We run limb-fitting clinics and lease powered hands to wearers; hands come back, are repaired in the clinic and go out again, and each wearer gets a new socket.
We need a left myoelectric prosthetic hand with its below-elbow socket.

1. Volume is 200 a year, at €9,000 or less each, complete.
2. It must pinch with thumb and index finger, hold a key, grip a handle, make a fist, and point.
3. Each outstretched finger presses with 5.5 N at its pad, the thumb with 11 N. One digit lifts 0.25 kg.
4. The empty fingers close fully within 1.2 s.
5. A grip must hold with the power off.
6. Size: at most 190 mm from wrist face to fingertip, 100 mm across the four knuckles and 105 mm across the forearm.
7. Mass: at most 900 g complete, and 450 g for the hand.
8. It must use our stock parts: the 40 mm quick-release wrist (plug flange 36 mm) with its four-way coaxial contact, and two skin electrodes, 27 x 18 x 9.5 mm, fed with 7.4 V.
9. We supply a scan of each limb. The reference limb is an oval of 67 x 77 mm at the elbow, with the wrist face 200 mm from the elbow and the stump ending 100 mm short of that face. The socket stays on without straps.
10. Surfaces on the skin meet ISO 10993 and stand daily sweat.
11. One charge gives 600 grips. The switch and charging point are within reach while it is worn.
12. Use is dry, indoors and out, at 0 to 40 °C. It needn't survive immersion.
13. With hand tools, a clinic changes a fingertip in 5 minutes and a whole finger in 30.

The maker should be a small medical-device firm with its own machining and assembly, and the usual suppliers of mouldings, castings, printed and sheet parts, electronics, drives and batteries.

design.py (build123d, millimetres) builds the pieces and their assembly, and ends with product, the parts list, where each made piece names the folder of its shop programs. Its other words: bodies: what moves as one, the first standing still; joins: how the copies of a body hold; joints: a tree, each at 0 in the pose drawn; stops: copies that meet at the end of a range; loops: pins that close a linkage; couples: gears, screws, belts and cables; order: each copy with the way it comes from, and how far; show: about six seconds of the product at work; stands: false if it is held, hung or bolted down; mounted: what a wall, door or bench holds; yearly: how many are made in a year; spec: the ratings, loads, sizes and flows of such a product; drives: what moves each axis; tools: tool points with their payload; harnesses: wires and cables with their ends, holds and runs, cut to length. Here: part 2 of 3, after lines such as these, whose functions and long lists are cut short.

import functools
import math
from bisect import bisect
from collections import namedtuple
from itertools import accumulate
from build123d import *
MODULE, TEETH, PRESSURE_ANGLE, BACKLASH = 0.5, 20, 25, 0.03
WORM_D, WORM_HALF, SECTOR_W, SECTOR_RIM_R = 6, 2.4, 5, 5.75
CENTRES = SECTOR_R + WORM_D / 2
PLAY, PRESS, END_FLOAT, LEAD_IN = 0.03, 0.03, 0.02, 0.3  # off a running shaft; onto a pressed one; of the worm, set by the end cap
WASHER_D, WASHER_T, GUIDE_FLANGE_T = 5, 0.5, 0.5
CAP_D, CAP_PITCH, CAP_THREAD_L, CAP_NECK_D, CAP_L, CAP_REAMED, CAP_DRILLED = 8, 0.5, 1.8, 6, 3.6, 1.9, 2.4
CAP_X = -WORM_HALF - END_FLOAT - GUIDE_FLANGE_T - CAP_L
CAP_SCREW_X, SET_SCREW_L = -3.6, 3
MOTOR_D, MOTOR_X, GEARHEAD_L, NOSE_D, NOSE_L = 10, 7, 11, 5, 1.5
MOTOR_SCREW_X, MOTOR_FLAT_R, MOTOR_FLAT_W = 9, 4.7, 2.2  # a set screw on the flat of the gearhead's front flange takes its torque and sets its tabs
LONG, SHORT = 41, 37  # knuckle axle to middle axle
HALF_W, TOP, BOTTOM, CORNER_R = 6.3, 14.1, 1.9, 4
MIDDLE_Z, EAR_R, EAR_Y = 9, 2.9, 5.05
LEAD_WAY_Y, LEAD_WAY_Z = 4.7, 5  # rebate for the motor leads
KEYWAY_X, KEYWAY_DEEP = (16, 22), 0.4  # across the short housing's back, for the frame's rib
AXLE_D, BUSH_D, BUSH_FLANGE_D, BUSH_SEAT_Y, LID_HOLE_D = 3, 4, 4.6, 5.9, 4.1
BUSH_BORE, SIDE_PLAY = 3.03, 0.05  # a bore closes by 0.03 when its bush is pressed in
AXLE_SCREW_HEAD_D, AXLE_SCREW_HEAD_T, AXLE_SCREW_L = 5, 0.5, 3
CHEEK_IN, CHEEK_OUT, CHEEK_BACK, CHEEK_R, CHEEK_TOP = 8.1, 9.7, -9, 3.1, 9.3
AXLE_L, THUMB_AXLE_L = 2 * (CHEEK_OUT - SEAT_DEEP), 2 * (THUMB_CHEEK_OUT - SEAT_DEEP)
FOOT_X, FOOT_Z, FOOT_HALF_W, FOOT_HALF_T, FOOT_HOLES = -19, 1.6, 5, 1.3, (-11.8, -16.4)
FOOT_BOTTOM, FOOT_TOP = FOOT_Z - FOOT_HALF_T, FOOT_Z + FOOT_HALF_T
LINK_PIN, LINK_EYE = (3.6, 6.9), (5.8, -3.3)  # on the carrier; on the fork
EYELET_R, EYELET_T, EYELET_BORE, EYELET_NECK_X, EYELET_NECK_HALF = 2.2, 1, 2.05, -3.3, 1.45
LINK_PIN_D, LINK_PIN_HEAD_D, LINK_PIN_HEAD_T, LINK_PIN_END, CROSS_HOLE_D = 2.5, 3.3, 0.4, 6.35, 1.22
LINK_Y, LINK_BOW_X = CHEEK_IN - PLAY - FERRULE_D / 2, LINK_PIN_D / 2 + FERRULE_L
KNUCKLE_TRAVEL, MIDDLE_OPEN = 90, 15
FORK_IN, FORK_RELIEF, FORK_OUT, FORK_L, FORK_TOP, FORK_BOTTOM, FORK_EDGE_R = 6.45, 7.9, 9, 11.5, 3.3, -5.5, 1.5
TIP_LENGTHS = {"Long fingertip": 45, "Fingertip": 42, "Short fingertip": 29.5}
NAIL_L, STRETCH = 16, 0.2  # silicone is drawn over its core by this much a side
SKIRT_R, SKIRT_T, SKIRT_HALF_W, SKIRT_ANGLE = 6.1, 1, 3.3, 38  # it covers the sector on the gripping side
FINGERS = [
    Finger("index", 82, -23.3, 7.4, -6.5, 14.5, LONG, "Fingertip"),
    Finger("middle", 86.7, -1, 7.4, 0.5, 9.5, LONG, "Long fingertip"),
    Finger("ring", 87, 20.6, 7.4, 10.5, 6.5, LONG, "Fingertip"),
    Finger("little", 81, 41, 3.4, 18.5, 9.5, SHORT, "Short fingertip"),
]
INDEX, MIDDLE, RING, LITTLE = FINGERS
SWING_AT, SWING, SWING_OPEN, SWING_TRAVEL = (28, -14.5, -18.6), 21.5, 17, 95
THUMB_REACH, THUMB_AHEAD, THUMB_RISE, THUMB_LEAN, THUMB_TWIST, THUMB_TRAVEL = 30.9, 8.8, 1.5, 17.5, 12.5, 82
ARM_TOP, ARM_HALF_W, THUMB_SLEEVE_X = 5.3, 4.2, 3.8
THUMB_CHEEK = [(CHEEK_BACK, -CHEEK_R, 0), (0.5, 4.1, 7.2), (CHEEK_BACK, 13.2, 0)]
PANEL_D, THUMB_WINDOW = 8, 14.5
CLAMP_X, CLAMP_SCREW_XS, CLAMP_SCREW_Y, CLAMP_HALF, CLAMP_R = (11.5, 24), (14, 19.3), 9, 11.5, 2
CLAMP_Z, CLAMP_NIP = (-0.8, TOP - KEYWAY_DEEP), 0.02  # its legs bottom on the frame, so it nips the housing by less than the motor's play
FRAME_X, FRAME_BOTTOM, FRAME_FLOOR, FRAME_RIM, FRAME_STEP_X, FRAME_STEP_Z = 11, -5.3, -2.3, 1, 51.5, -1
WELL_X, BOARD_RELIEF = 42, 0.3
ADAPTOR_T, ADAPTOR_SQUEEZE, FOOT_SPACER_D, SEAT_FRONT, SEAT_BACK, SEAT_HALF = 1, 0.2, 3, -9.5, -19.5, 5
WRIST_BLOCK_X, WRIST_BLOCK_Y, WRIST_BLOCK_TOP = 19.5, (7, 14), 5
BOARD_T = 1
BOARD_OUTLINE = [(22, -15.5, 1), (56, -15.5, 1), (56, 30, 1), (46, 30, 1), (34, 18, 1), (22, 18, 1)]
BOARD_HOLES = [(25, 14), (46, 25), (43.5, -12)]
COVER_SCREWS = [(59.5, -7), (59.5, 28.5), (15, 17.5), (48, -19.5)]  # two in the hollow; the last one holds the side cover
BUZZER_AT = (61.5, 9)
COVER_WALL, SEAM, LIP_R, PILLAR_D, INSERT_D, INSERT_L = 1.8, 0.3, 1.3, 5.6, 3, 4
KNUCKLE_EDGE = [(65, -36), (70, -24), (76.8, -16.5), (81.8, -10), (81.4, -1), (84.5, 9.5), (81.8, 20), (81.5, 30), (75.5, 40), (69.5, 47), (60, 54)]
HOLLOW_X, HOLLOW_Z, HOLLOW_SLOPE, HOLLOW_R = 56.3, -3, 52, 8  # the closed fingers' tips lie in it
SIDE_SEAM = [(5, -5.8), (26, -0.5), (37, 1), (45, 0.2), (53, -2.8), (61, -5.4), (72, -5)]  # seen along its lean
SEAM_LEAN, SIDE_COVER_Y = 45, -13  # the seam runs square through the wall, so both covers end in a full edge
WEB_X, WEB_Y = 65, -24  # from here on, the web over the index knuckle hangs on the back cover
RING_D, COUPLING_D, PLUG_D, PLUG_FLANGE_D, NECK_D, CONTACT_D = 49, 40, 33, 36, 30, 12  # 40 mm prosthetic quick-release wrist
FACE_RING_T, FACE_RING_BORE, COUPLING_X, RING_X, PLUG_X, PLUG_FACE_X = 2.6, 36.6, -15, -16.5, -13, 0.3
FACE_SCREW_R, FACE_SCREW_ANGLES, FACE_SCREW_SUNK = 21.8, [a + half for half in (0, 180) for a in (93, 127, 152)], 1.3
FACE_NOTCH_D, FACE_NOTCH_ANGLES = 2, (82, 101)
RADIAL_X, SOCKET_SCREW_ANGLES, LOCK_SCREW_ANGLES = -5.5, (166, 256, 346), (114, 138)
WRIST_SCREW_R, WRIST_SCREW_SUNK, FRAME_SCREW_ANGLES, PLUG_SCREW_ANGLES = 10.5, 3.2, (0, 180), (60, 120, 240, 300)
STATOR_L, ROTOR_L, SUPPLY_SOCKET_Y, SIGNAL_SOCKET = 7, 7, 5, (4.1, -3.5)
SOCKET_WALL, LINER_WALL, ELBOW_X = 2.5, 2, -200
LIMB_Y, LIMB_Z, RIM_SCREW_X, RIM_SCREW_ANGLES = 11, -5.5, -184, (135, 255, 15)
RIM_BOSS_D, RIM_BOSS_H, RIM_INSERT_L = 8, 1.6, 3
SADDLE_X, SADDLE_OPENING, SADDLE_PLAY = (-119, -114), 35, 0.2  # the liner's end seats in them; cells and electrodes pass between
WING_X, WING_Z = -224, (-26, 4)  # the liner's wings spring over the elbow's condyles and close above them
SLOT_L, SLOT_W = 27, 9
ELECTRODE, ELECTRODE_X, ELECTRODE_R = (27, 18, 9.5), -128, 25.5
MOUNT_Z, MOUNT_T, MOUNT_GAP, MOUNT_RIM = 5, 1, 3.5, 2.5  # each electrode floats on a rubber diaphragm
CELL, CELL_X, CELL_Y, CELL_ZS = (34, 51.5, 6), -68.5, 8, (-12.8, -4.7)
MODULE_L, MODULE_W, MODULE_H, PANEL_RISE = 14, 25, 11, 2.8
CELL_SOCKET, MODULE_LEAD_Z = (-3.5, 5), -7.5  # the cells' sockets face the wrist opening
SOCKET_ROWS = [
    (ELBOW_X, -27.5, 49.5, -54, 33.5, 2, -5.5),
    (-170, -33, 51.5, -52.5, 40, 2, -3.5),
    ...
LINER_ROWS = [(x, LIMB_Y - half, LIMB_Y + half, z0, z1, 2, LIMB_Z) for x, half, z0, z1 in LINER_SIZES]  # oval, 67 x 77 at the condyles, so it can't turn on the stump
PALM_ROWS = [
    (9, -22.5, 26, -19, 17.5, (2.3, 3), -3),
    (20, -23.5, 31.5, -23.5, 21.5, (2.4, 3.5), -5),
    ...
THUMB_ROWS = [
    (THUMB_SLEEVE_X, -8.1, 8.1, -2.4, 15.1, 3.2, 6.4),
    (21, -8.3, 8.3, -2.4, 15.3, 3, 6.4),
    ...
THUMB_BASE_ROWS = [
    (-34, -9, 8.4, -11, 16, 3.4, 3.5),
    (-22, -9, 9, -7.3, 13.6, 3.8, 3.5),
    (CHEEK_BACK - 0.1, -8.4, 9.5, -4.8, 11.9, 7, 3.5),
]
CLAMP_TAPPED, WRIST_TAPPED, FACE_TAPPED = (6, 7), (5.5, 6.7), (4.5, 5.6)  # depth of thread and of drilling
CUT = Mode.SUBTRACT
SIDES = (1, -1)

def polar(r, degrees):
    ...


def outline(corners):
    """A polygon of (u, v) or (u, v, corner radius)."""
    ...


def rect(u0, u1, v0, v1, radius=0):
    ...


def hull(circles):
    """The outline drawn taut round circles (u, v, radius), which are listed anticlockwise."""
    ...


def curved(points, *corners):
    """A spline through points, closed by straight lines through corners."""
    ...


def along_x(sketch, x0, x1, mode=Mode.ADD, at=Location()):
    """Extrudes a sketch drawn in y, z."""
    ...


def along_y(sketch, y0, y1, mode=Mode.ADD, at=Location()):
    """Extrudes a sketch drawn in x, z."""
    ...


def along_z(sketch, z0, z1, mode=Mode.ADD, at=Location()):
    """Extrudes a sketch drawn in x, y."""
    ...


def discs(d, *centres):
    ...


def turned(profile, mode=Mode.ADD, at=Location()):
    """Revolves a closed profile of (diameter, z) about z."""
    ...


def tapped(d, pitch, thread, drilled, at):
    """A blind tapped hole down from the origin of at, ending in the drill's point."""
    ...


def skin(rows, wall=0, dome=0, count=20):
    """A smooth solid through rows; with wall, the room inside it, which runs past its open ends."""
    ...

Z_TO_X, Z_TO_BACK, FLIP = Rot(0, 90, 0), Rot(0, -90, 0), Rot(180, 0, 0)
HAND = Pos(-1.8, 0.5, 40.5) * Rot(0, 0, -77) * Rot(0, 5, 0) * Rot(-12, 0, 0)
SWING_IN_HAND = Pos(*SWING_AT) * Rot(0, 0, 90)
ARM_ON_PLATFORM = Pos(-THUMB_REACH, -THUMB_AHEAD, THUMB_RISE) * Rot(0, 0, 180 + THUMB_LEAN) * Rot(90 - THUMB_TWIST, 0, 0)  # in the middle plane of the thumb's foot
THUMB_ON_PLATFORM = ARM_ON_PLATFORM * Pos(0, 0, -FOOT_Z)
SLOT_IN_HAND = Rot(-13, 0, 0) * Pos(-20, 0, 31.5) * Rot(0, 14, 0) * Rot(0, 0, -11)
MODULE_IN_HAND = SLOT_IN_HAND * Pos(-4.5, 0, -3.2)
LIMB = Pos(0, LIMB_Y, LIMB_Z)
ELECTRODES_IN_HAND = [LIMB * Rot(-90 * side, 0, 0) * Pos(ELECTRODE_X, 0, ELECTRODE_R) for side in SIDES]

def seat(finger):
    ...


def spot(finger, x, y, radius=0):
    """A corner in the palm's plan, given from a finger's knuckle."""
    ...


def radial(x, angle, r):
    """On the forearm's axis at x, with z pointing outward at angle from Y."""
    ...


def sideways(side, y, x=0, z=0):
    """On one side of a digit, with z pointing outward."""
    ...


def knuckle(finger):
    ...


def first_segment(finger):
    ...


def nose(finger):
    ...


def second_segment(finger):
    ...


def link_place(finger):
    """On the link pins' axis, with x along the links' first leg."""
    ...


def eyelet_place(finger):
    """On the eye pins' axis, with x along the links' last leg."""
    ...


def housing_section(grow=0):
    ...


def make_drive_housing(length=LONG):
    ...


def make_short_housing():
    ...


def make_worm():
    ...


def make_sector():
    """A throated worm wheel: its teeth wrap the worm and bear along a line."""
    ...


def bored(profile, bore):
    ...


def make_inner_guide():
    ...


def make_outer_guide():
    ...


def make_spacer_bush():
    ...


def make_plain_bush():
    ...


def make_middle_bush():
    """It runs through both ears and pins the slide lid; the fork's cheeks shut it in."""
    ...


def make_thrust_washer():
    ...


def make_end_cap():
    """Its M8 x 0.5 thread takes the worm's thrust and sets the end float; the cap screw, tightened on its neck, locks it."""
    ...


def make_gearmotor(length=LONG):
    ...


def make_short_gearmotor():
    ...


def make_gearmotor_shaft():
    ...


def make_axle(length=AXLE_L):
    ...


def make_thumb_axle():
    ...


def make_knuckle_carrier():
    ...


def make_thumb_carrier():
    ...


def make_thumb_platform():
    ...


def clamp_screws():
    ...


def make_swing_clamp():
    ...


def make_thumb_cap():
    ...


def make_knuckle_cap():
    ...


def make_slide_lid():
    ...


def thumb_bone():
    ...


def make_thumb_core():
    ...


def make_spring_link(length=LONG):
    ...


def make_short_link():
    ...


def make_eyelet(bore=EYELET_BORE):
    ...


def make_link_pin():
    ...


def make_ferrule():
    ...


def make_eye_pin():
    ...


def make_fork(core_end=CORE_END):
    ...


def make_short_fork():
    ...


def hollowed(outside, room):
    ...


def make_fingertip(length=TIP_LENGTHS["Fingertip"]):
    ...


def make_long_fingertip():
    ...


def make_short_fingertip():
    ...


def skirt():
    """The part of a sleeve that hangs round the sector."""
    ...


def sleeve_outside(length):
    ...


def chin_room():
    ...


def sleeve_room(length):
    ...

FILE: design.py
def make_finger_sleeve(length=LONG):
    return hollowed(sleeve_outside(length), sleeve_room(length))


def make_short_sleeve():
    return make_finger_sleeve(SHORT)


def thumb_sleeve_outside():
    with BuildPart() as sleeve:
        add(skin(THUMB_ROWS, dome=9, count=28))
        skirt()
        along_y(discs(2 * SKIRT_R), -10, 10, CUT)
        x, z, r = THUMB_CHEEK[1]
        for side in SIDES:
            along_y(discs(2 * r + 0.8, (x, z)), side * 6, side * 10, CUT)
    return sleeve.part


def thumb_sleeve_room():
    with BuildPart() as room:
        along_x(housing_section(-STRETCH), -10, LONG + 6)
        along_y(hull([(-10, BOTTOM, 0), (LONG + 5.1, BOTTOM, 0), (LONG, MIDDLE_Z, 5.2), (-10, TOP + 0.1, 0)]), -7, 7, Mode.INTERSECT)
        add(Pos(LONG, 0, MIDDLE_Z) * thumb_bone())
        along_y(rect(LONG, LONG + 16, MIDDLE_Z - 7, MIDDLE_Z - 4), -4.5, 4.5)
        chin_room()
    return room.part


def make_thumb_sleeve():
    return hollowed(thumb_sleeve_outside(), thumb_sleeve_room())


def make_thumb_base_cover():
    platform, over = ARM_ON_PLATFORM.inverse(), THUMB_RISE + ARM_HALF_W + 0.3
    with BuildPart() as room:
        add(skin(THUMB_BASE_ROWS, 1.2, count=8))
        along_x(rect(-12, 3.6, -12, ARM_TOP - 1), FOOT_X, 0, CUT)  # bed for the arm and the foot
    with BuildPart() as cover:
        add(skin(THUMB_BASE_ROWS, count=8))
        add(room.part, mode=CUT)
        along_x(outline([(-ARM_HALF_W - 0.05, -FOOT_HALF_T - 0.05), (5, -FOOT_HALF_T - 0.05), (5, 6), (-5.7, 6), (-4.6, 1), (-4.6, -0.5)]), -40, 0, CUT)
        along_z(outline([(CHEEK_BACK - 2.2, -ARM_HALF_W), (CHEEK_BACK, -ARM_HALF_W - 2.2), (CHEEK_BACK, -ARM_HALF_W)]), -FOOT_HALF_T - 0.3, FOOT_HALF_T + 0.3, CUT)  # lead-in
        yoke_room = [(CHEEK_BACK - 0.3, -20), (CHEEK_BACK - 0.3, over), (-5.6, over), (-2.5, 16), (10, 16), (10, -20)]
        along_y(outline(yoke_room), -20, 20, CUT, platform)  # the swing housing turns here
        along_z(rect(-12, 0, 7.5, 25, 0.8), 3.5, 16, CUT, platform)  # notch for the leads
        along_z(hull([(x, 0, 2.1) for x in FOOT_HOLES]), ARM_TOP, 20, CUT)  # the driver's way to the screws
    return cover.part


# ---- Palm ----


def main_seat():
    front = [spot(INDEX, SEAT_FRONT, -SEAT_HALF), spot(INDEX, SEAT_FRONT, 10.5), spot(MIDDLE, SEAT_FRONT, -SEAT_HALF), spot(MIDDLE, SEAT_FRONT, 10.5), spot(RING, SEAT_FRONT, SEAT_HALF)]
    return front + [spot(RING, SEAT_BACK, SEAT_HALF), spot(MIDDLE, SEAT_BACK, -SEAT_HALF), spot(INDEX, SEAT_BACK, SEAT_HALF), spot(INDEX, SEAT_BACK, -SEAT_HALF)]


def little_seat():
    return [spot(LITTLE, x, y) for x, y in ((SEAT_FRONT, -SEAT_HALF), (SEAT_FRONT, SEAT_HALF), (SEAT_BACK, SEAT_HALF), (SEAT_BACK, -SEAT_HALF))]


def seat_height(finger):
    return finger.z + FOOT_BOTTOM - ADAPTOR_T + ADAPTOR_SQUEEZE


def foot_holes(*fingers):
    return [spot(finger, x, 0)[:2] for finger in fingers for x in FOOT_HOLES]


def clamp_holes():
    return [(SWING_AT[0] - y, SWING_AT[1] + x) for x, y in clamp_screws()]


def make_palm_frame():
    main, little = main_seat(), little_seat()
    thumb_side = [(FRAME_X, -WRIST_BLOCK_Y[1]), (38, -WRIST_BLOCK_Y[1], 4), (45.5, -22.8, 3), main[-1]]
    far_side = [*little[:3], (32, 17.5, 4), (22, 17.5, 4), (17, 21, 3), (FRAME_X, 21, 3)]
    relief = [(FRAME_X - 4, -WRIST_BLOCK_Y[0]), (22, -WRIST_BLOCK_Y[0], 1), (22, -11.5, 3.1), (39, -11.5, 3.1), (42, -8.5, 2), (47, -8.5, 2), (47.5, -16, 3.1), (56, -19, 3.1)]
    relief += [(56, 28, 3.1), (50, 25, 3.1), (48.5, 21.5, 2), (42.5, 21.5, 3.1), (29, 10.5, 3.1), (22, 10.5, 2), (22, WRIST_BLOCK_Y[0], 1), (FRAME_X - 4, WRIST_BLOCK_Y[0])]
    with BuildPart() as frame:
        along_z(outline(thumb_side + main[:5] + far_side), FRAME_BOTTOM, FRAME_RIM)
        along_z(outline(main), FRAME_RIM, seat_height(INDEX))
        along_z(outline(little), FRAME_RIM, seat_height(LITTLE))
        for side in SIDES:
            along_z(rect(FRAME_X, WRIST_BLOCK_X, *(side * y for y in WRIST_BLOCK_Y)), FRAME_RIM, WRIST_BLOCK_TOP)
            tapped(3, 0.5, *WRIST_TAPPED, Pos(FRAME_X, side * WRIST_SCREW_R, 0) * Z_TO_BACK)
        along_z(outline(relief), FRAME_RIM - BOARD_RELIEF, FRAME_RIM, CUT)
        along_z(rect(FRAME_X - 4, WELL_X, -WRIST_BLOCK_Y[0], WRIST_BLOCK_Y[0], 3.1), FRAME_FLOOR, FRAME_RIM, CUT)
        along_z(rect(FRAME_STEP_X, 90, -40, 60), FRAME_BOTTOM, FRAME_STEP_Z, CUT)
        along_z(rect(CLAMP_X[0] - SIDE_PLAY, CLAMP_X[1] + SIDE_PLAY, -CLAMP_HALF - SIDE_PLAY, CLAMP_HALF + SIDE_PLAY, CLAMP_R + SIDE_PLAY), 0, CLAMP_Z[1], CUT, SWING_IN_HAND)  # seat of the clamp
        for ends in ((-20, KEYWAY_X[0] + PLAY), (KEYWAY_X[1] - PLAY, 60)):
            along_z(rect(*ends, -HALF_W, HALF_W, CLAMP_R + SIDE_PLAY), 0, TOP, CUT, SWING_IN_HAND)  # bed of the swing housing, on both sides of the rib that keys it
        along_z(discs(2, *foot_holes(*FINGERS), *BOARD_HOLES), FRAME_BOTTOM, 10, CUT)
        along_z(discs(2.2, *COVER_SCREWS, *clamp_holes()), FRAME_BOTTOM, FRAME_RIM, CUT)
    return frame.part


def adaptor(corners, *fingers):
    with BuildPart() as pad:
        along_z(outline(corners), 0, ADAPTOR_T)
        along_z(discs(FOOT_SPACER_D, *foot_holes(*fingers)), 0, ADAPTOR_T, CUT)
    return pad.part


def make_finger_adaptor():
    return adaptor(main_seat(), INDEX, MIDDLE, RING)


def make_little_adaptor():
    return adaptor(little_seat(), LITTLE)


def foot_spacer_profile():
    return [(FOOT_SPACER_D, 0), (FOOT_SPACER_D, ADAPTOR_SQUEEZE - ADAPTOR_T - 2 * FOOT_HALF_T)]


def make_foot_spacer():
    """A carrier's screw tightens on it, and the squeezed adaptor holds the foot against the screw's head"""
    return bored(foot_spacer_profile(), 2.2)


def make_control_board():
    with BuildPart() as board:
        along_z(outline(BOARD_OUTLINE), 0, BOARD_T)
        along_z(discs(2.2, *BOARD_HOLES), 0, BOARD_T, CUT)
    return board.part


def behind_knuckles(back):
    return curved([(x - back, y) for x, y in KNUCKLE_EDGE], (0, KNUCKLE_EDGE[-1][1]), (0, KNUCKLE_EDGE[0][1]))


def palm_hollow(wall):
    x, z, deep = HOLLOW_X - wall * math.tan(math.radians(HOLLOW_SLOPE / 2)), HOLLOW_Z + wall, 30
    along_y(outline([(x - deep / math.tan(math.radians(HOLLOW_SLOPE)), z - deep), (x, z, HOLLOW_R + wall), (100, z), (100, z - deep)]), -50, 70, CUT)


@functools.cache
def palm_shell():
    """The skin of the palm with its openings and screw pillars; the three covers are cut from it."""
    side_x, side_y = COVER_SCREWS[-1]
    with BuildPart() as room:
        add(skin(PALM_ROWS, COVER_WALL))
        palm_hollow(COVER_WALL - 0.2)
        along_z(rect(0, PALM_ROWS[0][0] + COVER_WALL - 0.2, -50, 60), -40, 40, CUT)
        along_z(rect(0, SWING_AT[0] - THUMB_WINDOW + 0.1, -50, 14), -40, FRAME_BOTTOM - 1, CUT)  # a rib stiffens the heel
        along_z(behind_knuckles(0.7) - behind_knuckles(3), LITTLE.z + CHEEK_TOP, 40, CUT)  # webs between the fingers
        for finger in FINGERS:
            along_x(rect(-11.6, 10.3, -20, -CHEEK_R), CHEEK_BACK + 0.2, 5, CUT, seat(finger))
            along_x(rect(-11.6, 11.6, CHEEK_TOP + 0.6, 25), CHEEK_BACK - 1.6, CHEEK_BACK, CUT, seat(finger))
        along_z(discs(PILLAR_D, *COVER_SCREWS[:-1]), FRAME_RIM, 40, CUT)
        along_z(hull([(side_x, side_y, PILLAR_D / 2), (side_x - 5, -32, 0), (side_x + 5, -32, 0)]), FRAME_RIM, FRAME_RIM + 6, CUT)
        along_z(discs(PILLAR_D + 1, *COVER_SCREWS[:2]), -40, FRAME_STEP_Z, CUT)
        along_z(discs(PILLAR_D + 1, *COVER_SCREWS[2:]), -40, FRAME_BOTTOM, CUT)
    arch = [(11.4, -CHEEK_R - 0.5), (11.4, CHEEK_TOP + 0.3), (9.6, CHEEK_TOP + 0.3), (6.4, TOP + 0.8, 4)]
    with BuildPart() as shell:
        add(skin(PALM_ROWS))
        along_z(behind_knuckles(0), -40, 40, Mode.INTERSECT)
        wrist_end, *_, knuckle_end = shell.faces().sort_by(Axis.X)
        fillet(wrist_end.edges() + knuckle_end.edges(), LIP_R)
        palm_hollow(0)
        fillet(shell.edges(Select.NEW).filter_by(GeomType.LINE, reverse=True), 1)
        add(room.part, mode=CUT)
        for finger in FINGERS:
            along_x(outline(arch + [(-y, *rest) for y, *rest in reversed(arch)]), CHEEK_BACK - 0.4, 10, CUT, seat(finger))
            along_y(rect(-5.6, 5, -SKIRT_R - SKIRT_T - 0.5, 0), -LEAD_WAY_Y - 0.5, LEAD_WAY_Y + 0.5, CUT, seat(finger))  # room of the closed finger's toes and skirt
        along_x(rect(-16, -6.4, -CHEEK_R - 0.5, TOP + 1), -11.4, 10, CUT, seat(INDEX))  # round the knuckle cap
        along_x(discs(NECK_D + 0.6), 0, FRAME_X + 0.2, CUT)
        along_z(rect(-30, 13, -THUMB_WINDOW, THUMB_WINDOW, 2), -20, 10.2, CUT, SWING_IN_HAND)  # the thumb swings here
        along_z(discs(INSERT_D, *COVER_SCREWS), FRAME_RIM, FRAME_RIM + INSERT_L + 1, CUT)
        along_z(discs(2.4, *COVER_SCREWS), FRAME_BOTTOM - 2, FRAME_STEP_Z, CUT)
        along_z(discs(4.4, *COVER_SCREWS[2:]), -40, FRAME_BOTTOM - 2, CUT)
        for x, y in COVER_SCREWS[:2]:
            turned([(0, -0.5), (5.5, -0.5), (0, 2.25)], CUT, Pos(x, y, HOLLOW_Z))
    return shell.part


def back_zone(grow):
    with BuildPart() as zone:
        along_z(curved([(x, y - grow) for x, y in SIDE_SEAM], (95, -5), (95, 70), (5, 70)), -50, 50, at=Rot(SEAM_LEAN, 0, 0))
        along_z(rect(WEB_X - grow, 95, WEB_Y - grow, 0), 0, 20)
        along_y(outline([(0, -1.2 - grow), (100, 12 - grow), (100, 50), (0, 50)]), -50, 70, Mode.INTERSECT)
        along_z(discs(PILLAR_D + 1, *COVER_SCREWS[:-1]), 0, 12)
        along_z(discs(PILLAR_D + 3, COVER_SCREWS[-1]), 0, 9, CUT)
    return zone.part


def side_zone(grow):
    with BuildPart() as zone:
        along_y(outline([(0, -12 - grow), (42.5 + grow, -12 - grow), (53.5 + grow, 2 - grow), (71, 5.5 - grow), (71, 40), (0, 40)]), -50, SIDE_COVER_Y + grow)
        along_z(discs(PILLAR_D + 1.6 - 2 * grow + 0.2, COVER_SCREWS[-1]), -40, FRAME_BOTTOM + 0.6 - grow, CUT)
    return zone.part


def make_back_cover():
    with BuildPart() as cover:
        add(palm_shell())
        add(back_zone(0), mode=Mode.INTERSECT)
    return cover.part


def make_side_cover():
    with BuildPart() as cover:
        add(palm_shell())
        add(side_zone(0), mode=Mode.INTERSECT)
        add(back_zone(SEAM), mode=CUT)
    return cover.part


def make_palm_cover():
    with BuildPart() as cover:
        add(palm_shell())
        add(back_zone(SEAM), mode=CUT)
        add(side_zone(SEAM), mode=CUT)
    return cover.part


# ---- Wrist; z of these pieces is the hand's X ----

WRIST = Location(Plane.YZ)


def make_wrist_plate():
    to_frame, to_plug = ([polar(WRIST_SCREW_R, a) for a in angles] for angles in (FRAME_SCREW_ANGLES, PLUG_SCREW_ANGLES))
    with BuildPart() as plate:
        along_z(discs(NECK_D), PLUG_FACE_X - 1, FRAME_X)  # its first millimetre centres in the plug
        chamfer(plate.edges().filter_by(GeomType.CIRCLE), 0.3)
        along_z(discs(CONTACT_D), -1, FRAME_X, CUT)
        along_z(discs(3.4, *to_frame, *to_plug), -1, FRAME_X, CUT)
        along_z(discs(6, *to_frame), -1, PLUG_FACE_X + WRIST_SCREW_SUNK, CUT)
        along_z(discs(6, *to_plug), FRAME_X - WRIST_SCREW_SUNK - 1, FRAME_X, CUT)
    return plate.part


def wrist_ring_bore():
    return [(COUPLING_D + 0.6, -FACE_RING_T), (COUPLING_D, -FACE_RING_T - 0.3), (COUPLING_D, COUPLING_X), (FACE_RING_BORE, COUPLING_X), (FACE_RING_BORE, RING_X)]


def make_wrist_ring():
    front = -FACE_RING_T
    with BuildPart() as ring:
        turned([*reversed(wrist_ring_bore()), (RING_D, front), (RING_D, RING_X + 0.8), (RING_D - 0.6, RING_X)])
        for angle in FACE_SCREW_ANGLES:
            tapped(2, 0.4, *FACE_TAPPED, Pos(*polar(FACE_SCREW_R, angle), front))
        for angle in SOCKET_SCREW_ANGLES + LOCK_SCREW_ANGLES:
            along_z(discs(3), COUPLING_D / 2 - 1, RING_D, CUT, WRIST.inverse() * radial(RADIAL_X, angle, 0))
    return ring.part


def face_notches():
    return [polar(FACE_RING_BORE / 2 - 0.3, angle) for angle in FACE_NOTCH_ANGLES]


def make_face_ring():
    holes = [polar(FACE_SCREW_R, a) for a in FACE_SCREW_ANGLES]
    with BuildPart() as ring:
        turned([(FACE_RING_BORE, -FACE_RING_T), (FACE_RING_BORE, -0.3), (FACE_RING_BORE + 0.6, 0), (RING_D - 0.6, 0), (RING_D, -0.3), (RING_D, -FACE_RING_T)])
        along_z(discs(2.2, *holes), -FACE_RING_T, 0, CUT)
        along_z(discs(4.2, *holes), -FACE_SCREW_SUNK, 0, CUT)
        along_z(discs(FACE_NOTCH_D, *face_notches()), -FACE_RING_T, 0, CUT)
    return ring.part


def make_wrist_coupling():
    d = COUPLING_D - PLAY
    with BuildPart() as coupling:
        turned([(CONTACT_D, COUPLING_X), (d - 1, COUPLING_X), (d, COUPLING_X + 0.5), (d, -FACE_RING_T), (PLUG_D, -FACE_RING_T), (PLUG_D, PLUG_X), (CONTACT_D, PLUG_X)])
    return coupling.part


def make_wrist_plug():
    d, under = PLUG_D - 0.06, 0.1 - FACE_RING_T
    race = [(d, -8), (d - 2, -7), (d - 2, -6), (d, -5)]
    with BuildPart() as plug:
        flange = [(d, under), (PLUG_FLANGE_D, under), (PLUG_FLANGE_D, 0), (PLUG_FLANGE_D - 0.6, PLUG_FACE_X), (NECK_D + 0.05, PLUG_FACE_X), (NECK_D + 0.05, PLUG_FACE_X - 1)]
        turned([(CONTACT_D, PLUG_X), (d - 1, PLUG_X), (d, PLUG_X + 0.5), *race, *flange, (CONTACT_D, PLUG_FACE_X - 1)])
        along_z(discs(2.4, *[polar(d / 2, 15 * k) for k in range(24)]), PLUG_X, PLUG_X + 3.5, CUT)  # detent crown
        along_z(discs(3, *[polar(WRIST_SCREW_R, a) for a in PLUG_SCREW_ANGLES]), -7, 0, CUT)
        along_x(outline([(-3, PLUG_FACE_X), (3, PLUG_FACE_X), (1, 6, 0.5), (-1, 6, 0.5)]), NECK_D / 2 + 0.3, PLUG_FLANGE_D / 2 - 0.7, at=Rot(0, 0, 127))  # index lug
    return plug.part


def make_contact_stator():
    back = COUPLING_X - STATOR_L
    with BuildPart() as stator:
        along_z(discs(22), back, COUPLING_X)
        along_z(discs(CONTACT_D + 2 * PRESS), COUPLING_X, PLUG_X - 0.1)
        along_z(discs(5.95), PLUG_X - 0.1, PLUG_X + 4.8)
        along_z(rect(-3.1, 3.1, -2.1, 2.1), back, back + 6, CUT, Pos(0, SUPPLY_SOCKET_Y))  # Nano-Fit 1x2
        for side in SIDES:
            along_z(rect(-3.1, 3.1, -1.8, 1.8), back, back + 3, CUT, Pos(side * SIGNAL_SOCKET[0], SIGNAL_SOCKET[1]))  # JST ZH 3
    return stator.part


def make_contact_rotor():
    with BuildPart() as rotor:
        along_z(discs(CONTACT_D + 2 * PRESS), PLUG_X, PLUG_X + ROTOR_L)
        along_z(discs(6), PLUG_X, PLUG_X + 5, CUT)
    return rotor.part


# ---- Socket ----


@functools.cache
def socket_skin():
    return skin(SOCKET_ROWS)


@functools.cache
def liner_skin(wall=0):
    return skin(LINER_ROWS, wall, dome=20, count=30)


def sunk_in(shell, place, depth):
    """Where z of a place on the forearm's axis comes out of a shell, less depth."""
    ray = Plane(place)
    reach = max((point - ray.origin).dot(ray.z_dir) for point, _ in shell.find_intersection_points(Axis(ray.origin, ray.z_dir)))
    return place * Pos(0, 0, round(reach - depth, 1))


def rim_boss_places():
    return [sunk_in(liner_skin(), LIMB * radial(RIM_SCREW_X, angle, 0), -RIM_BOSS_H) for angle in RIM_SCREW_ANGLES]


def electrode_outline(grow=0):
    long, wide, _ = ELECTRODE
    return rect(-long / 2 - grow, long / 2 + grow, -wide / 2 - grow, wide / 2 + grow, 3 + grow)


def ring_screw_places():
    return [radial(RADIAL_X, angle, RING_D / 2 + 2.7) for angle in SOCKET_SCREW_ANGLES]


def rim_screw_places():
    return [sunk_in(socket_skin(), LIMB * radial(RIM_SCREW_X, angle, 0), 0.4) for angle in RIM_SCREW_ANGLES]


def elbow_relief():
    """The rim is cut back under the point of the elbow"""
    along_y(discs(70, (ELBOW_X - 25, -55)), -60, 70, CUT)

def make_outer_socket():
    # Shaped anew for each wearer; sintered from the limb's scan instead of laminated on its cast
    with BuildPart() as saddles:
        for side in SIDES:
            along_x(rect(-60, 60, side * SADDLE_OPENING / 2, side * 60), *SADDLE_X, at=LIMB)
        add(liner_skin(-SADDLE_PLAY), mode=CUT)
    with BuildPart() as room:
        add(skin(SOCKET_ROWS, SOCKET_WALL))
        add(saddles.part, mode=CUT)  # with the rim's screws they take the hand's bending into the liner
        along_x(discs(90), RING_X - 1.5, 5, CUT)
        along_z(rect(-MODULE_L / 2, MODULE_L, -MODULE_W / 2 - 2, MODULE_W / 2 + 2), -MODULE_H + 2, 10, CUT, MODULE_IN_HAND)  # the module's pocket runs into the ring's shoulder
        for place in rim_boss_places():
            along_z(discs(RIM_BOSS_D), 0, 15, CUT, place)
    with BuildPart() as slot:
        along_z(rect(-SLOT_W / 2, SLOT_W / 2, -SLOT_L / 2, SLOT_L / 2, 1.2), -MODULE_H, 10, at=SLOT_IN_HAND)
        along_x(module_section(2), -MODULE_L, MODULE_L, CUT, MODULE_IN_HAND)  # its floor follows the module's back
    with BuildPart() as socket:
        add(socket_skin())
        add(room.part, mode=CUT)
        for place in rim_boss_places():
            along_z(hull([(0, 0, RIM_BOSS_D / 2 + 0.3), (ELBOW_X - RIM_SCREW_X - 2, 0, RIM_BOSS_D / 2 + 1.5)]), -6, 0, CUT, place)  # it guides the liner's boss under its screw
        along_x(discs(RING_D + 0.3), RING_X, 1, CUT)
        along_x(discs(RING_D - 4), RING_X - MODULE_L, RING_X, CUT)
        along_x(module_section(0.2, 4), -MODULE_L / 2 - 0.5, MODULE_L / 2, CUT, MODULE_IN_HAND)
        add(slot.part, mode=CUT)
        for place in ring_screw_places() + rim_screw_places():
            turned([(0, -9), (3.4, -9), (3.4, -1.66), (6.9, 0.09), (6.9, 5), (0, 5)], CUT, place)
        for angle in LOCK_SCREW_ANGLES:
            along_z(discs(3.4), 20, 35, CUT, radial(RADIAL_X, angle, 0))
        elbow_relief()
    return socket.part


def make_inner_socket():
    # It hangs on the elbow by its wings, and holds the stump, the electrodes and the cells
    cell_w, cell_l, cell_t = CELL
    x0, x1, y0, y1 = CELL_X - cell_w / 2 - 0.5, CELL_X + cell_w / 2 + 0.5, CELL_Y - cell_l / 2 - 0.5, CELL_Y + cell_l / 2 - 6
    low, high = WING_Z
    trim = [(0, 50), (ELBOW_X, 50), (ELBOW_X, high + 4, 6), (WING_X, high, 12), (WING_X, low, 12), (ELBOW_X, low - 2), (ELBOW_X, -70), (0, -70)]
    with BuildPart() as liner:
        add(liner_skin())
        along_y(rect(x0 - 4, x1 + 1.5, CELL_ZS[0] - 1.5, CELL_ZS[1] + cell_t + 2.1, 1.5), y0 - 1.5, y1)  # cradle of the cells
        for place in ELECTRODES_IN_HAND:
            along_z(electrode_outline(MOUNT_GAP + MOUNT_RIM), -3, MOUNT_Z, at=place)
        for place in rim_boss_places():
            along_z(discs(RIM_BOSS_D), -6, 0, at=place)
        add(liner_skin(LINER_WALL), mode=CUT)
        for z in CELL_ZS:
            along_y(rect(x0, x1, z, z + cell_t + 0.6), y0, y1 + 10, CUT)
        for place in ELECTRODES_IN_HAND:
            along_z(electrode_outline(MOUNT_GAP), -6, MOUNT_Z, CUT, place)
        for place in rim_boss_places():
            along_z(discs(4), -6, 0, CUT, place)
        along_y(outline(trim), -60, 70, Mode.INTERSECT)
        elbow_relief()
    return liner.part


def make_electrode_mount():
    with BuildPart() as mount:
        along_z(electrode_outline(MOUNT_GAP + MOUNT_RIM) - electrode_outline(), 0, MOUNT_T)
    return mount.part


def make_patch():
    with BuildPart() as patch:
        add(skin(SOCKET_ROWS, -1.5))
        along_z(rect(-25, 25, -12.5, 12.5, 2), 20, 70, Mode.INTERSECT, Pos(-143, 7, -3) * Rot(-23, 0, 0) * Rot(0, 0, -5))
        add(socket_skin(), mode=CUT)
    return patch.part


def module_section(grow=0, lower=0):
    arch = 27
    return discs(2 * arch, (0, -arch)) & rect(-MODULE_W / 2 - grow, MODULE_W / 2 + grow, -MODULE_H - lower, 1)


def make_charge_module():
    with BuildPart() as module:
        along_x(module_section(), -MODULE_L / 2, MODULE_L / 2)
        along_x(Pos(0, PANEL_RISE) * module_section(), 2.8, MODULE_L / 2)  # its panel stands up in the slot, where a fingertip and a plug reach it
        along_z(rect(3.3, 6.5, -6.5, 0, 1), 0, PANEL_RISE + 0.1)  # on/off key
        along_z(discs(2.5, (4.9, 4)), -5, PANEL_RISE, CUT)  # charging socket for a 2.35 mm barrel plug
        for side in SIDES:
            along_z(rect(-2.1, 2.1, -3.1, 3.1), 0, 6, CUT, Pos(CELL_SOCKET[0], side * CELL_SOCKET[1], -MODULE_H))  # Nano-Fit 1x2
    return module.part


def make_electrode():
    with BuildPart() as electrode:
        along_z(electrode_outline(), 0, ELECTRODE[2])
        fillet(electrode.edges().filter_by(Plane.XY), 1.2)
        for x in (-9, 0, 9):
            along_z(rect(x - 2, x + 2, -6, 6, 1), -0.5, 0)
    return electrode.part


def make_cell():
    wide, long, thick = CELL
    with BuildPart() as cell:
        along_y(rect(-wide / 2, wide / 2, 0, thick, 1.8), -long / 2, long / 2 - 4.5)
        along_y(rect(1 - wide / 2, wide / 2 - 1, 1.2, thick - 1.2, 0.5), long / 2 - 4.5, long / 2)  # its protection board
    return cell.part


def make_vibration_motor():
    return bored([(7.4, 3), (8, 2.7), (8, 0)], 0)


# ---- Fasteners ----


def screw(head, d, length, key, top):
    """A screw from its head's profile, with a six-sided socket down from top."""
    with BuildPart() as fastener:
        turned([(0, top), *head, (d, 0.12 * d - length), (0.76 * d, -length), (0, -length)])
        with BuildSketch(Plane.XY.offset(top)):
            RegularPolygon(key / 2, 6, major_radius=False)
        extrude(amount=-0.45 * d, mode=CUT)
    return fastener.part


def make_cap_screw(d, length):
    head, key = {2: (3.8, 1.5), 3: (5.5, 2.5)}[d]
    return screw([(head - 0.3, d), (head, 0.9 * d), (head, 0), (d, 0)], d, length, key, d)


def make_countersunk_screw(length, d=3):
    return screw([(2.24 * d, 0), (d, -0.62 * d)], d, length, {2: 1.3, 3: 2}[d], 0)


def make_set_screw(d, length):
    return screw([(d, 0)], d, length, {2: 0.9, 3: 1.5}[d], 0)


def make_pan_screw():
    return screw([(2.4, 1.6), (4, 0.7), (4, 0), (2, 0)], 2, 5, 1.3, 1.6)


def make_axle_screw():
    d, t = AXLE_SCREW_HEAD_D, AXLE_SCREW_HEAD_T
    return screw([(d - 0.4, t), (d, t - 0.2), (d, 0), (2, 0)], 2, AXLE_SCREW_L, 1.3, t)


def make_insert(d, length=INSERT_L):
    return bored([(d + 1, 0), (d + 1, -length)], d)


def make_dowel():
    return bored([(3.2, 12), (4, 11.6), (4, 0.4), (3.2, 0)], 0)


# ---- Assembly ----

SWING_HOUSING = HAND * SWING_IN_HAND
PLATFORM = SWING_HOUSING * Rot(0, -SWING, 0)
THUMB, THUMB_ARM = PLATFORM * THUMB_ON_PLATFORM, PLATFORM * ARM_ON_PLATFORM
ARM = HAND * WRIST
MOTOR = Pos(MOTOR_X, 0, CENTRES) * Z_TO_X

# Each drive: where its carrier and housing lie, and the angle between them
Drive = namedtuple("Drive", "name carrier housing angle length")
DRIVES = [Drive(f.name, knuckle(f), first_segment(f), f.flexion, f.length) for f in FINGERS]
DRIVES += [Drive("thumb", THUMB, THUMB, 0, LONG), Drive("swing", PLATFORM, SWING_HOUSING, SWING, SHORT)]
AXLES = [(knuckle(f), AXLE_L) for f in FINGERS] + [(second_segment(f), AXLE_L) for f in FINGERS] + [(THUMB, THUMB_AXLE_L), (PLATFORM, THUMB_AXLE_L)]


def on_worm_axis(drive, x):
    return drive.housing * Pos(x, 0, CENTRES)


def spun(drive):
    return Rot(0, 0, TEETH * drive.angle)


def copies(piece, places):
    return [place * piece for place in places]


if __name__ == "__main__":
    long_drives, short_drives = ([d for d in DRIVES if d.length == length] for length in (LONG, SHORT))
    shaft, short_screw, set_screw = make_gearmotor_shaft(), make_cap_screw(2, 6), make_set_screw(2, SET_SCREW_L)
    on_feet = [knuckle(f) * Pos(x, 0, FOOT_TOP) for f in FINGERS for x in FOOT_HOLES]
    assembly = Compound(children=[
        HAND * make_outer_socket(),  # Outer socket
        HAND * make_inner_socket(),  # Inner socket
        HAND * make_patch(),  # Patch
        HAND * MODULE_IN_HAND * make_charge_module(),  # Charge module
        *copies(make_cell(), [HAND * Pos(CELL_X, CELL_Y, z) for z in CELL_ZS]),  # Cell
        *copies(make_electrode(), [HAND * place for place in ELECTRODES_IN_HAND]),  # Electrode
        *copies(make_electrode_mount(), [HAND * place * Pos(0, 0, MOUNT_Z) for place in ELECTRODES_IN_HAND]),  # Electrode mount
        *copies(make_insert(3, RIM_INSERT_L), [HAND * place for place in rim_boss_places()]),  # Rim insert
        HAND * rim_screw_places()[0] * make_countersunk_screw(8),  # Long rim screw
        *copies(make_countersunk_screw(6), [HAND * place for place in rim_screw_places()[1:]]),  # Rim screw
        *copies(make_countersunk_screw(6), [HAND * place for place in ring_screw_places()]),  # Ring screw
        *copies(make_set_screw(3, 5), [HAND * radial(RADIAL_X, a, (COUPLING_D - PLAY) / 2 + 5) for a in LOCK_SCREW_ANGLES]),  # Lock screw
        ARM * make_wrist_ring(),  # Wrist ring
        ARM * make_face_ring(),  # Face ring
        *copies(make_pan_screw(), [ARM * Pos(*polar(FACE_SCREW_R, a), -FACE_SCREW_SUNK) for a in FACE_SCREW_ANGLES]),  # Face screw
        ARM * make_wrist_coupling(),  # Wrist coupling
        ARM * make_wrist_plug(),  # Wrist plug
        ARM * make_contact_stator(),  # Contact stator
        ARM * make_contact_rotor(),  # Contact rotor
        ARM * make_wrist_plate(),  # Wrist plate
        *copies(make_cap_screw(3, 12), [ARM * Pos(*polar(WRIST_SCREW_R, a), PLUG_FACE_X + WRIST_SCREW_SUNK) * FLIP for a in FRAME_SCREW_ANGLES]),  # Wrist screw
        *copies(make_cap_screw(3, 12), [ARM * Pos(*polar(WRIST_SCREW_R, a), FRAME_X - WRIST_SCREW_SUNK - 1) for a in PLUG_SCREW_ANGLES]),  # Wrist screw
        HAND * make_palm_frame(),  # Palm frame
        HAND * make_back_cover(),  # Back cover
        HAND * make_side_cover(),  # Side cover
        HAND * make_palm_cover(),  # Palm cover
        *copies(make_insert(2), [HAND * Pos(x, y, FRAME_RIM) * FLIP for x, y in COVER_SCREWS]),  # Cover insert
        *copies(make_cap_screw(2, 12), [HAND * Pos(x, y, FRAME_BOTTOM - 2) * FLIP for x, y in COVER_SCREWS[2:]]),  # Cover screw
        *copies(make_countersunk_screw(8, 2), [HAND * Pos(x, y, HOLLOW_Z) * FLIP for x, y in COVER_SCREWS[:2]]),  # Palm screw
        HAND * Pos(0, 0, FRAME_RIM) * make_control_board(),  # Control board
        *copies(short_screw, [HAND * Pos(x, y, FRAME_RIM + BOARD_T) for x, y in BOARD_HOLES]),  # Board screw
        HAND * Pos(*BUZZER_AT, FRAME_RIM) * make_vibration_motor(),  # Vibration motor
        HAND * Pos(0, 0, seat_height(INDEX)) * make_finger_adaptor(),  # Finger adaptor
        HAND * Pos(0, 0, seat_height(LITTLE)) * make_little_adaptor(),  # Little adaptor
        *copies(make_knuckle_carrier(), [knuckle(f) for f in FINGERS]),  # Knuckle carrier
        *copies(make_foot_spacer(), on_feet),  # Foot spacer
        *copies(short_screw, on_feet),  # Carrier screw
        knuckle(INDEX) * make_knuckle_cap(),  # Knuckle cap
        *copies(make_drive_housing(), [d.housing for d in long_drives]),  # Drive housing
        *copies(make_short_housing(), [d.housing for d in short_drives]),  # Short housing
        *copies(make_gearmotor(), [d.housing * MOTOR for d in long_drives]),  # Gearmotor
        *copies(make_short_gearmotor(), [d.housing * MOTOR for d in short_drives]),  # Short gearmotor
        *copies(shaft, [d.housing * MOTOR * spun(d) for d in long_drives]),  # Gearmotor shaft
        *copies(shaft, [d.housing * MOTOR * spun(d) for d in short_drives]),  # Short gearmotor shaft
        *copies(make_worm(), [on_worm_axis(d, 0) * Z_TO_X * spun(d) for d in DRIVES]),  # Worm
        *copies(make_sector(), [d.carrier * sideways(1, 0) for d in DRIVES]),  # Sector
        *copies(make_inner_guide(), [on_worm_axis(d, WORM_HALF + WASHER_T) * Z_TO_X for d in DRIVES]),  # Inner guide
        *copies(make_outer_guide(), [on_worm_axis(d, -WORM_HALF - END_FLOAT) * Z_TO_BACK for d in DRIVES]),  # Outer guide
        *copies(make_thrust_washer(), [on_worm_axis(d, WORM_HALF) * Z_TO_X for d in DRIVES]),  # Thrust washer
        *copies(make_end_cap(), [on_worm_axis(d, CAP_X) * Z_TO_X for d in DRIVES]),  # End cap
        *copies(set_screw, [on_worm_axis(d, CAP_SCREW_X) * Pos(0, 0, CAP_NECK_D / 2 + SET_SCREW_L) for d in DRIVES]),  # Cap screw
        *copies(set_screw, [on_worm_axis(d, MOTOR_SCREW_X) * FLIP * Pos(0, 0, MOTOR_FLAT_R + SET_SCREW_L) for d in DRIVES]),  # Motor screw
        *copies(make_spacer_bush(), [first_segment(f) * sideways(side, BUSH_SEAT_Y) * FLIP for f in FINGERS for side in SIDES]),  # Spacer bush
        *copies(make_plain_bush(), [place * sideways(side, BUSH_SEAT_Y) * FLIP for place in (THUMB, SWING_HOUSING) for side in SIDES]),  # Plain bush
        *copies(make_middle_bush(), [nose(f) * sideways(1, BUSH_SEAT_Y) * FLIP for f in FINGERS]),  # Middle bush
        *copies(make_axle(), [place * sideways(1, 0) for place, length in AXLES if length == AXLE_L]),  # Axle
        *copies(make_thumb_axle(), [place * sideways(1, 0) for place, length in AXLES if length == THUMB_AXLE_L]),  # Thumb axle
        *copies(make_axle_screw(), [place * sideways(side, length / 2) for place, length in AXLES for side in SIDES]),  # Axle screw
        *copies(make_slide_lid(), [nose(f) for f in FINGERS]),  # Slide lid
        *copies(make_spring_link(), [link_place(f) * sideways(-1, -side * LINK_Y) for f in FINGERS[:3] for side in SIDES]),  # Spring link
        *copies(make_short_link(), [link_place(LITTLE) * sideways(-1, -side * LINK_Y) for side in SIDES]),  # Short link
        *copies(make_eyelet(), [eyelet_place(f) * sideways(-1, -side * LINK_Y - EYELET_T / 2) for f in FINGERS for side in SIDES]),  # Eyelet
        *copies(make_link_pin(), [link_place(f) * sideways(side, CHEEK_OUT) for f in FINGERS for side in SIDES]),  # Link pin
        *copies(make_ferrule(), [link_place(f) * Pos(LINK_PIN_D / 2, side * LINK_Y, 0) * Z_TO_X for f in FINGERS for side in SIDES]),  # Ferrule
        *copies(make_eye_pin(), [second_segment(f) * sideways(side, FORK_OUT, *LINK_EYE) for f in FINGERS for side in SIDES]),  # Eye pin
        *copies(make_fork(), [second_segment(f) for f in FINGERS[:3]]),  # Fork
        second_segment(LITTLE) * make_short_fork(),  # Short fork
        *copies(make_finger_sleeve(), [first_segment(f) for f in FINGERS[:3]]),  # Finger sleeve
        first_segment(LITTLE) * make_short_sleeve(),  # Short sleeve
        *copies(make_fingertip(), [second_segment(INDEX), second_segment(RING)]),  # Fingertip
        second_segment(MIDDLE) * make_long_fingertip(),  # Long fingertip
        second_segment(LITTLE) * make_short_fingertip(),  # Short fingertip
        SWING_HOUSING * make_swing_clamp(),  # Swing clamp
        *copies(make_cap_screw(2, 8), [HAND * Pos(x, y, FRAME_FLOOR) for x, y in clamp_holes()]),  # Clamp screw
        PLATFORM * make_thumb_platform(),  # Thumb platform
        THUMB * make_thumb_carrier(),  # Thumb carrier
        *copies(short_screw, [THUMB_ARM * Pos(x, 0, ARM_TOP) for x in FOOT_HOLES]),  # Thumb screw
        THUMB_ARM * make_thumb_base_cover(),  # Thumb base cover
        THUMB * make_thumb_cap(),  # Thumb cap
        THUMB * Pos(LONG, 0, MIDDLE_Z) * make_thumb_core(),  # Thumb core
        THUMB * sideways(1, -6, LONG, MIDDLE_Z) * make_dowel(),  # Core pin
        THUMB * make_thumb_sleeve(),  # Thumb sleeve
    ])


# ---- Product ----


def at(place, x=0, y=0, z=0):
    return [round(v, 4) for v in (place * Pos(x, y, z)).position]


def way(place, x=0, y=0, z=0):
    return [round(v, 6) for v in (place * Pos(x, y, z)).position - place.position]


def numbered(piece, first, last):
    return [f"{piece}-{k}" for k in range(first, last + 1)]


def pair(piece, k):
    return numbered(piece, 2 * k - 1, 2 * k)


def put(names, place, x=0, y=0, z=0):
    """A step: the copies come from (x, y, z) away in the frame of place."""
    travel = math.hypot(x, y, z)
    return {"put": [names] if isinstance(names, str) else names, "from": way(place, x / travel, y / travel, z / travel), "travel": travel}


def hinge(name, on, moves, place, axis, **more):
    return {"name": name, "type": "hinge", "on": on, "moves": moves, "at": at(place), "axis": way(place, *axis), **more}


def thread(male, d, pitch, start, end):
    return {"male": male, "d": d, "pitch": pitch, "from": list(start), "to": list(end)}


ALUMINIUM, STAINLESS, WELDABLE, HARDENED, BRONZE, ACETAL = "aluminium 7075-T6", "stainless steel 303", "stainless steel 304", "stainless steel 420", "phosphor bronze", "acetal (POM)"
ANODISED, MATT, SOFT = "#383846 anodised", "#4a4a58 plastic", "#484856 rubber"
MADE = [
    (ALUMINIUM, "#484856 anodised", ["Drive housing", "Short housing"]),
    (ALUMINIUM, ANODISED, ["Knuckle carrier", "Thumb carrier", "Thumb platform", "Swing clamp", "Fork", "Short fork", "End cap"]),
    (ALUMINIUM, "black anodised", ["Palm frame", "Wrist plate", "Wrist ring", "Face ring"]),
    (STAINLESS, "stainless steel", ["Foot spacer"]),
    (WELDABLE, "stainless steel", ["Link pin", "Ferrule", "Eyelet"]),
    (HARDENED, "stainless steel", ["Worm", "Axle", "Thumb axle"]),
    ("stainless spring steel 301", "stainless steel", ["Spring link", "Short link"]),
    (BRONZE, "dark bronze", ["Sector", "Inner guide", "Outer guide", "Eye pin"]),
    (ACETAL, "black plastic", ["Spacer bush", "Plain bush", "Middle bush"]),
    ("PA12", MATT, ["Outer socket", "Inner socket", "Back cover", "Side cover", "Palm cover", "Thumb base cover", "Thumb cap", "Knuckle cap", "Slide lid", "Thumb core"]),
    ("silicone", SOFT, [*TIP_LENGTHS, "Finger sleeve", "Short sleeve", "Thumb sleeve"]),
    ("rubber NBR", "black rubber", ["Finger adaptor", "Little adaptor", "Electrode mount"]),
]
STANDARD = {
    "Rim insert": "INSERT M3x3",
    "Cover insert": "INSERT M2x4",
    "Long rim screw": "ISO10642 M3x8",
    "Rim screw": "ISO10642 M3x6",
    "Ring screw": "ISO10642 M3x6",
    "Lock screw": "ISO4026 M3x5",
    "Cap screw": "ISO4026 M2x3",
    "Motor screw": "ISO4026 M2x3",
    "Face screw": "ISO7045 M2x5",
    "Wrist screw": "ISO4762 M3x12",
    "Cover screw": "ISO4762 M2x12",
    "Palm screw": "ISO10642 M2x8",
    "Carrier screw": "ISO4762 M2x6",
    "Clamp screw": "ISO4762 M2x8",
    "Board screw": "ISO4762 M2x6",
    "Thumb screw": "ISO4762 M2x6",
    "Core pin": "ISO2338 4x12",
}
GEARMOTORS = {
    "Gearmotor": ("planetary gear motor 10 x 28 mm, 7.4 V 1.5 W, 64:1, flatted flange, 320 rpm idle, 0.056 N m rated at 180 rpm, 0.13 N m at stall", 11.5),
    "Short gearmotor": ("planetary gear motor 10 x 24 mm, 7.4 V 1 W, 64:1, flatted flange, 300 rpm idle, 0.037 N m rated at 175 rpm, 0.09 N m at stall", 9.5),
}
QUICK_RELEASE = "prosthetic quick-release wrist 40 mm, ball lock, with 24 detents of 1.5 N m"
SLIP_RING = "coaxial wrist contact (slip ring), 4 ways, 4 A, with doubled supply leads and a 0.1 A resettable fuse ahead of its electrode sockets"

pieces = {name: {"folder": name.lower().replace(" ", "_"), "material": material, "finish": finish} for material, finish, names in MADE for name in names}
pieces["Eye pin"]["set"] = True
pieces |= {name: {"bought": size, "finish": "blackened steel" if name in ("Face screw", "Lock screw") else "stainless steel"} for name, size in STANDARD.items()}
for motor, (unit, grams) in GEARMOTORS.items():
    pieces[motor] = {"bought": unit, "material": "steel", "finish": "steel", "grams": grams}
    pieces[f"{motor} shaft"] = {"bought": unit, "material": "steel", "finish": "steel", "grams": 0.2}
PLUG_THREADS = [thread(False, 3, 0.5, (*polar(WRIST_SCREW_R, a), PLUG_FACE_X - 1), (*polar(WRIST_SCREW_R, a), -7)) for a in PLUG_SCREW_ANGLES]
pieces |= {
    "Control board": {"folder": "control_board", "material": "FR4", "finish": "black plastic"},
    "Axle screw": {"bought": "wafer head screw M2 x 3, head 5 x 0.5", "material": "stainless steel 304", "finish": "stainless steel", "grams": 0.14, "threads": [thread(True, 2, 0.4, (0, 0, 0), (0, 0, -AXLE_SCREW_L))]},
    "Thrust washer": {"bought": "thrust washer 3.2 x 5 x 0.5, PTFE-faced bronze", "material": BRONZE, "finish": "dark bronze", "grams": 0.05},
    "Wrist coupling": {"bought": QUICK_RELEASE, "material": "stainless steel 304", "finish": "blackened steel", "grams": 50},
    "Wrist plug": {"bought": QUICK_RELEASE, "material": "stainless steel 420", "finish": "blackened steel", "grams": 70, "threads": PLUG_THREADS},
    "Contact stator": {"bought": SLIP_RING, "material": "PBT-GF30", "finish": "black plastic", "grams": 6},
    "Contact rotor": {"bought": SLIP_RING, "material": "PBT-GF30", "finish": "black plastic", "grams": 2},
    "Charge module": {"bought": "charge module 7.4 V for two lithium cells, with protection, thermistor, 4 A resettable fuse, charging socket and on/off switch", "material": "ABS", "finish": "light grey plastic", "grams": 8},
    "Cell": {"bought": "lithium polymer pouch cell 603450, 3.7 V, 1200 mAh, 4 C, with protection board and leads", "material": "foil pouch, lithium polymer", "finish": "silver foil", "grams": 22},
    "Electrode": {"bought": "myoelectric skin electrode with amplifier, 27 x 18 x 9.5, 7.4 V", "material": "ABS", "finish": "grey plastic", "grams": 4.5},
    "Vibration motor": {"bought": "coin vibration motor 8 x 3, 3 V 0.2 W", "material": "steel", "finish": "steel", "grams": 0.9},
    "Patch": {"bought": "self-adhesive loop tape 25 x 50", "material": "fabric", "finish": "black fabric", "grams": 0.6},
}

bodies = {
    "socket": ["Outer socket-1"],
    "palm": ["Palm frame-1", "Wrist plate-1", "Wrist plug-1", "Contact rotor-1", "Back cover-1", "Side cover-1", "Palm cover-1", "Control board-1", "Vibration motor-1"],
    "thumb base": ["Thumb platform-1", "Thumb carrier-1", "Thumb base cover-1", "Thumb cap-1", *pair("Thumb screw", 1)],
}
bodies["palm"] += ["Finger adaptor-1", "Little adaptor-1", "Knuckle cap-1", "Swing clamp-1"]
for piece, count in {"Knuckle carrier": 4, "Carrier screw": 8, "Foot spacer": 8, "Wrist screw": 6, "Cover screw": 2, "Palm screw": 2, "Cover insert": 4, "Board screw": 3, "Clamp screw": 4}.items():
    bodies["palm"] += numbered(piece, 1, count)
joints = [hinge("wrist", "socket", "palm", HAND, (1, 0, 0), holds_by=["Wrist plug-1", "Wrist coupling-1"])]
joints += [hinge("thumb swing", "palm", "thumb base", SWING_HOUSING, (0, -1, 0), range=[SWING_OPEN - SWING, SWING_OPEN + SWING_TRAVEL - SWING])]
joints += [hinge("thumb", "thumb base", "thumb", THUMB, (0, 1, 0), range=[0, THUMB_TRAVEL])]
joints += [hinge(f.name, "palm", f.name, knuckle(f), (0, 1, 0), range=[-f.flexion, KNUCKLE_TRAVEL - f.flexion]) for f in FINGERS]
# All screws in metal are tightened and set with medium threadlocker
joins = [
    ["Patch-1", "Outer socket-1", "glue"],
    ["Charge module-1", "Outer socket-1", "glue"],
    ["Contact stator-1", "Wrist coupling-1", "press"],
    ["Contact rotor-1", "Wrist plug-1", "press"],
    ["Vibration motor-1", "Palm frame-1", "glue"],
    ["Knuckle cap-1", "Knuckle carrier-1", "glue"],  # these three by silicone adhesive, which peels for service
    ["Thumb cap-1", "Thumb carrier-1", "glue"],
    ["Thumb base cover-1", "Thumb carrier-1", "glue"],
    ["Core pin-1", "Drive housing-4", "glue"],  # retaining compound
    ["Thumb sleeve-1", "Drive housing-4", "press"],  # the sleeves are stretched on by hand
    *[[cell, "Inner socket-1", "glue"] for cell in pair("Cell", 1)],  # pull-tab tape under each, with 0.6 mm above it to swell
    *[[f"Electrode mount-{k}", other, "glue"] for k in (1, 2) for other in ("Inner socket-1", f"Electrode-{k}")],  # bonded all round, which keeps sweat out
    *[[insert, "Inner socket-1", "press"] for insert in numbered("Rim insert", 1, 3)],  # the inserts are knurled and pressed in hot
    *[[insert, "Back cover-1", "press"] for insert in numbered("Cover insert", 1, 3)],
    ["Cover insert-4", "Side cover-1", "press"],
]
stops = [{"joint": "thumb", "at": THUMB_TRAVEL, "between": ["Drive housing-4", "Thumb carrier-1"]}]
stops += [{"joint": "thumb swing", "at": SWING_OPEN + travel - SWING, "between": ["Thumb platform-1", "Short housing-2"]} for travel in (0, SWING_TRAVEL)]
loops, couples, drives, order = [], [], [], []


def drive_copies(k):
    """Housing, gearmotor and its shaft of the k-th drive."""
    length = DRIVES[k - 1].length
    n = sum(d.length == length for d in DRIVES[:k])
    names = ("Drive housing", "Gearmotor", "Gearmotor shaft") if length == LONG else ("Short housing", "Short gearmotor", "Short gearmotor shaft")
    return [f"{name}-{n}" for name in names]


def axle_steps(axle, screws, place):
    return [put(axle, place, y=25), *[put(name, place, y=8 * side) for name, side in zip(screws, SIDES)]]


# A newton on the teeth asks 0.49 N mm of the worm in the greased mesh, 0.12 at the PTFE washer and 0.05 in the journals, against 0.25
# without friction; with the axle's bushes the stage gives 0.35. At the joint that is 0.056 N m x 20 x 0.35 = 0.39 N m, at 55 degrees a second;
# a free digit closes at 320 rpm / 20 = 96. The bridges' limits of 0.67 and 0.5 A set the peaks. The motors' figures are estimates for their class
RATINGS = {LONG: {"rated": 0.39, "peak": 0.74, "speed": 96}, SHORT: {"rated": 0.25, "peak": 0.51, "speed": 90}}

for k, drive in enumerate(DRIVES, 1):
    housing, motor, motor_shaft = drive_copies(k)
    joint, body = ("thumb swing", "palm") if drive.name == "swing" else (drive.name, drive.name)
    bushes = pair("Spacer bush", k) if k <= len(FINGERS) else pair("Plain bush", k - len(FINGERS))
    worm, sector, inner, outer, washer, cap, cap_screw, motor_screw = (f"{name}-{k}" for name in ("Worm", "Sector", "Inner guide", "Outer guide", "Thrust washer", "End cap", "Cap screw", "Motor screw"))
    bodies.setdefault(body, []).extend([housing, motor, inner, outer, washer, cap, cap_screw, motor_screw, *bushes])
    bodies[f"{drive.name} worm"] = [worm, motor_shaft]
    joints.append(hinge(f"{drive.name} worm", body, f"{drive.name} worm", on_worm_axis(drive, 0), (1, 0, 0)))
    couples.append({"follows": f"{drive.name} worm", "drive": joint, "ratio": TEETH, "between": [worm, sector]})
    drives.append({"joint": joint, "by": [motor, motor_shaft], **RATINGS[drive.length]})
    joins += [[part, housing, "press"] for part in (inner, *bushes)] + [[outer, cap, "press"]]
    place = drive.housing
    order.append({"group": f"{drive.name} cap", "steps": [{"put": [cap]}, put(outer, place, x=8)]})
    steps = [{"put": [housing]}, *[put(bush, place, y=10 * side) for bush, side in zip(bushes, SIDES)], put(inner, place, x=-15), put([motor, motor_shaft], place, x=45)]
    steps += [put(motor_screw, place, z=-10), put(washer, place, x=-15), put(worm, place, x=-15), put(f"@{drive.name} cap", place, x=-10), put(cap_screw, place, z=10)]
    order.append({"group": f"{drive.name} drive", "steps": steps})
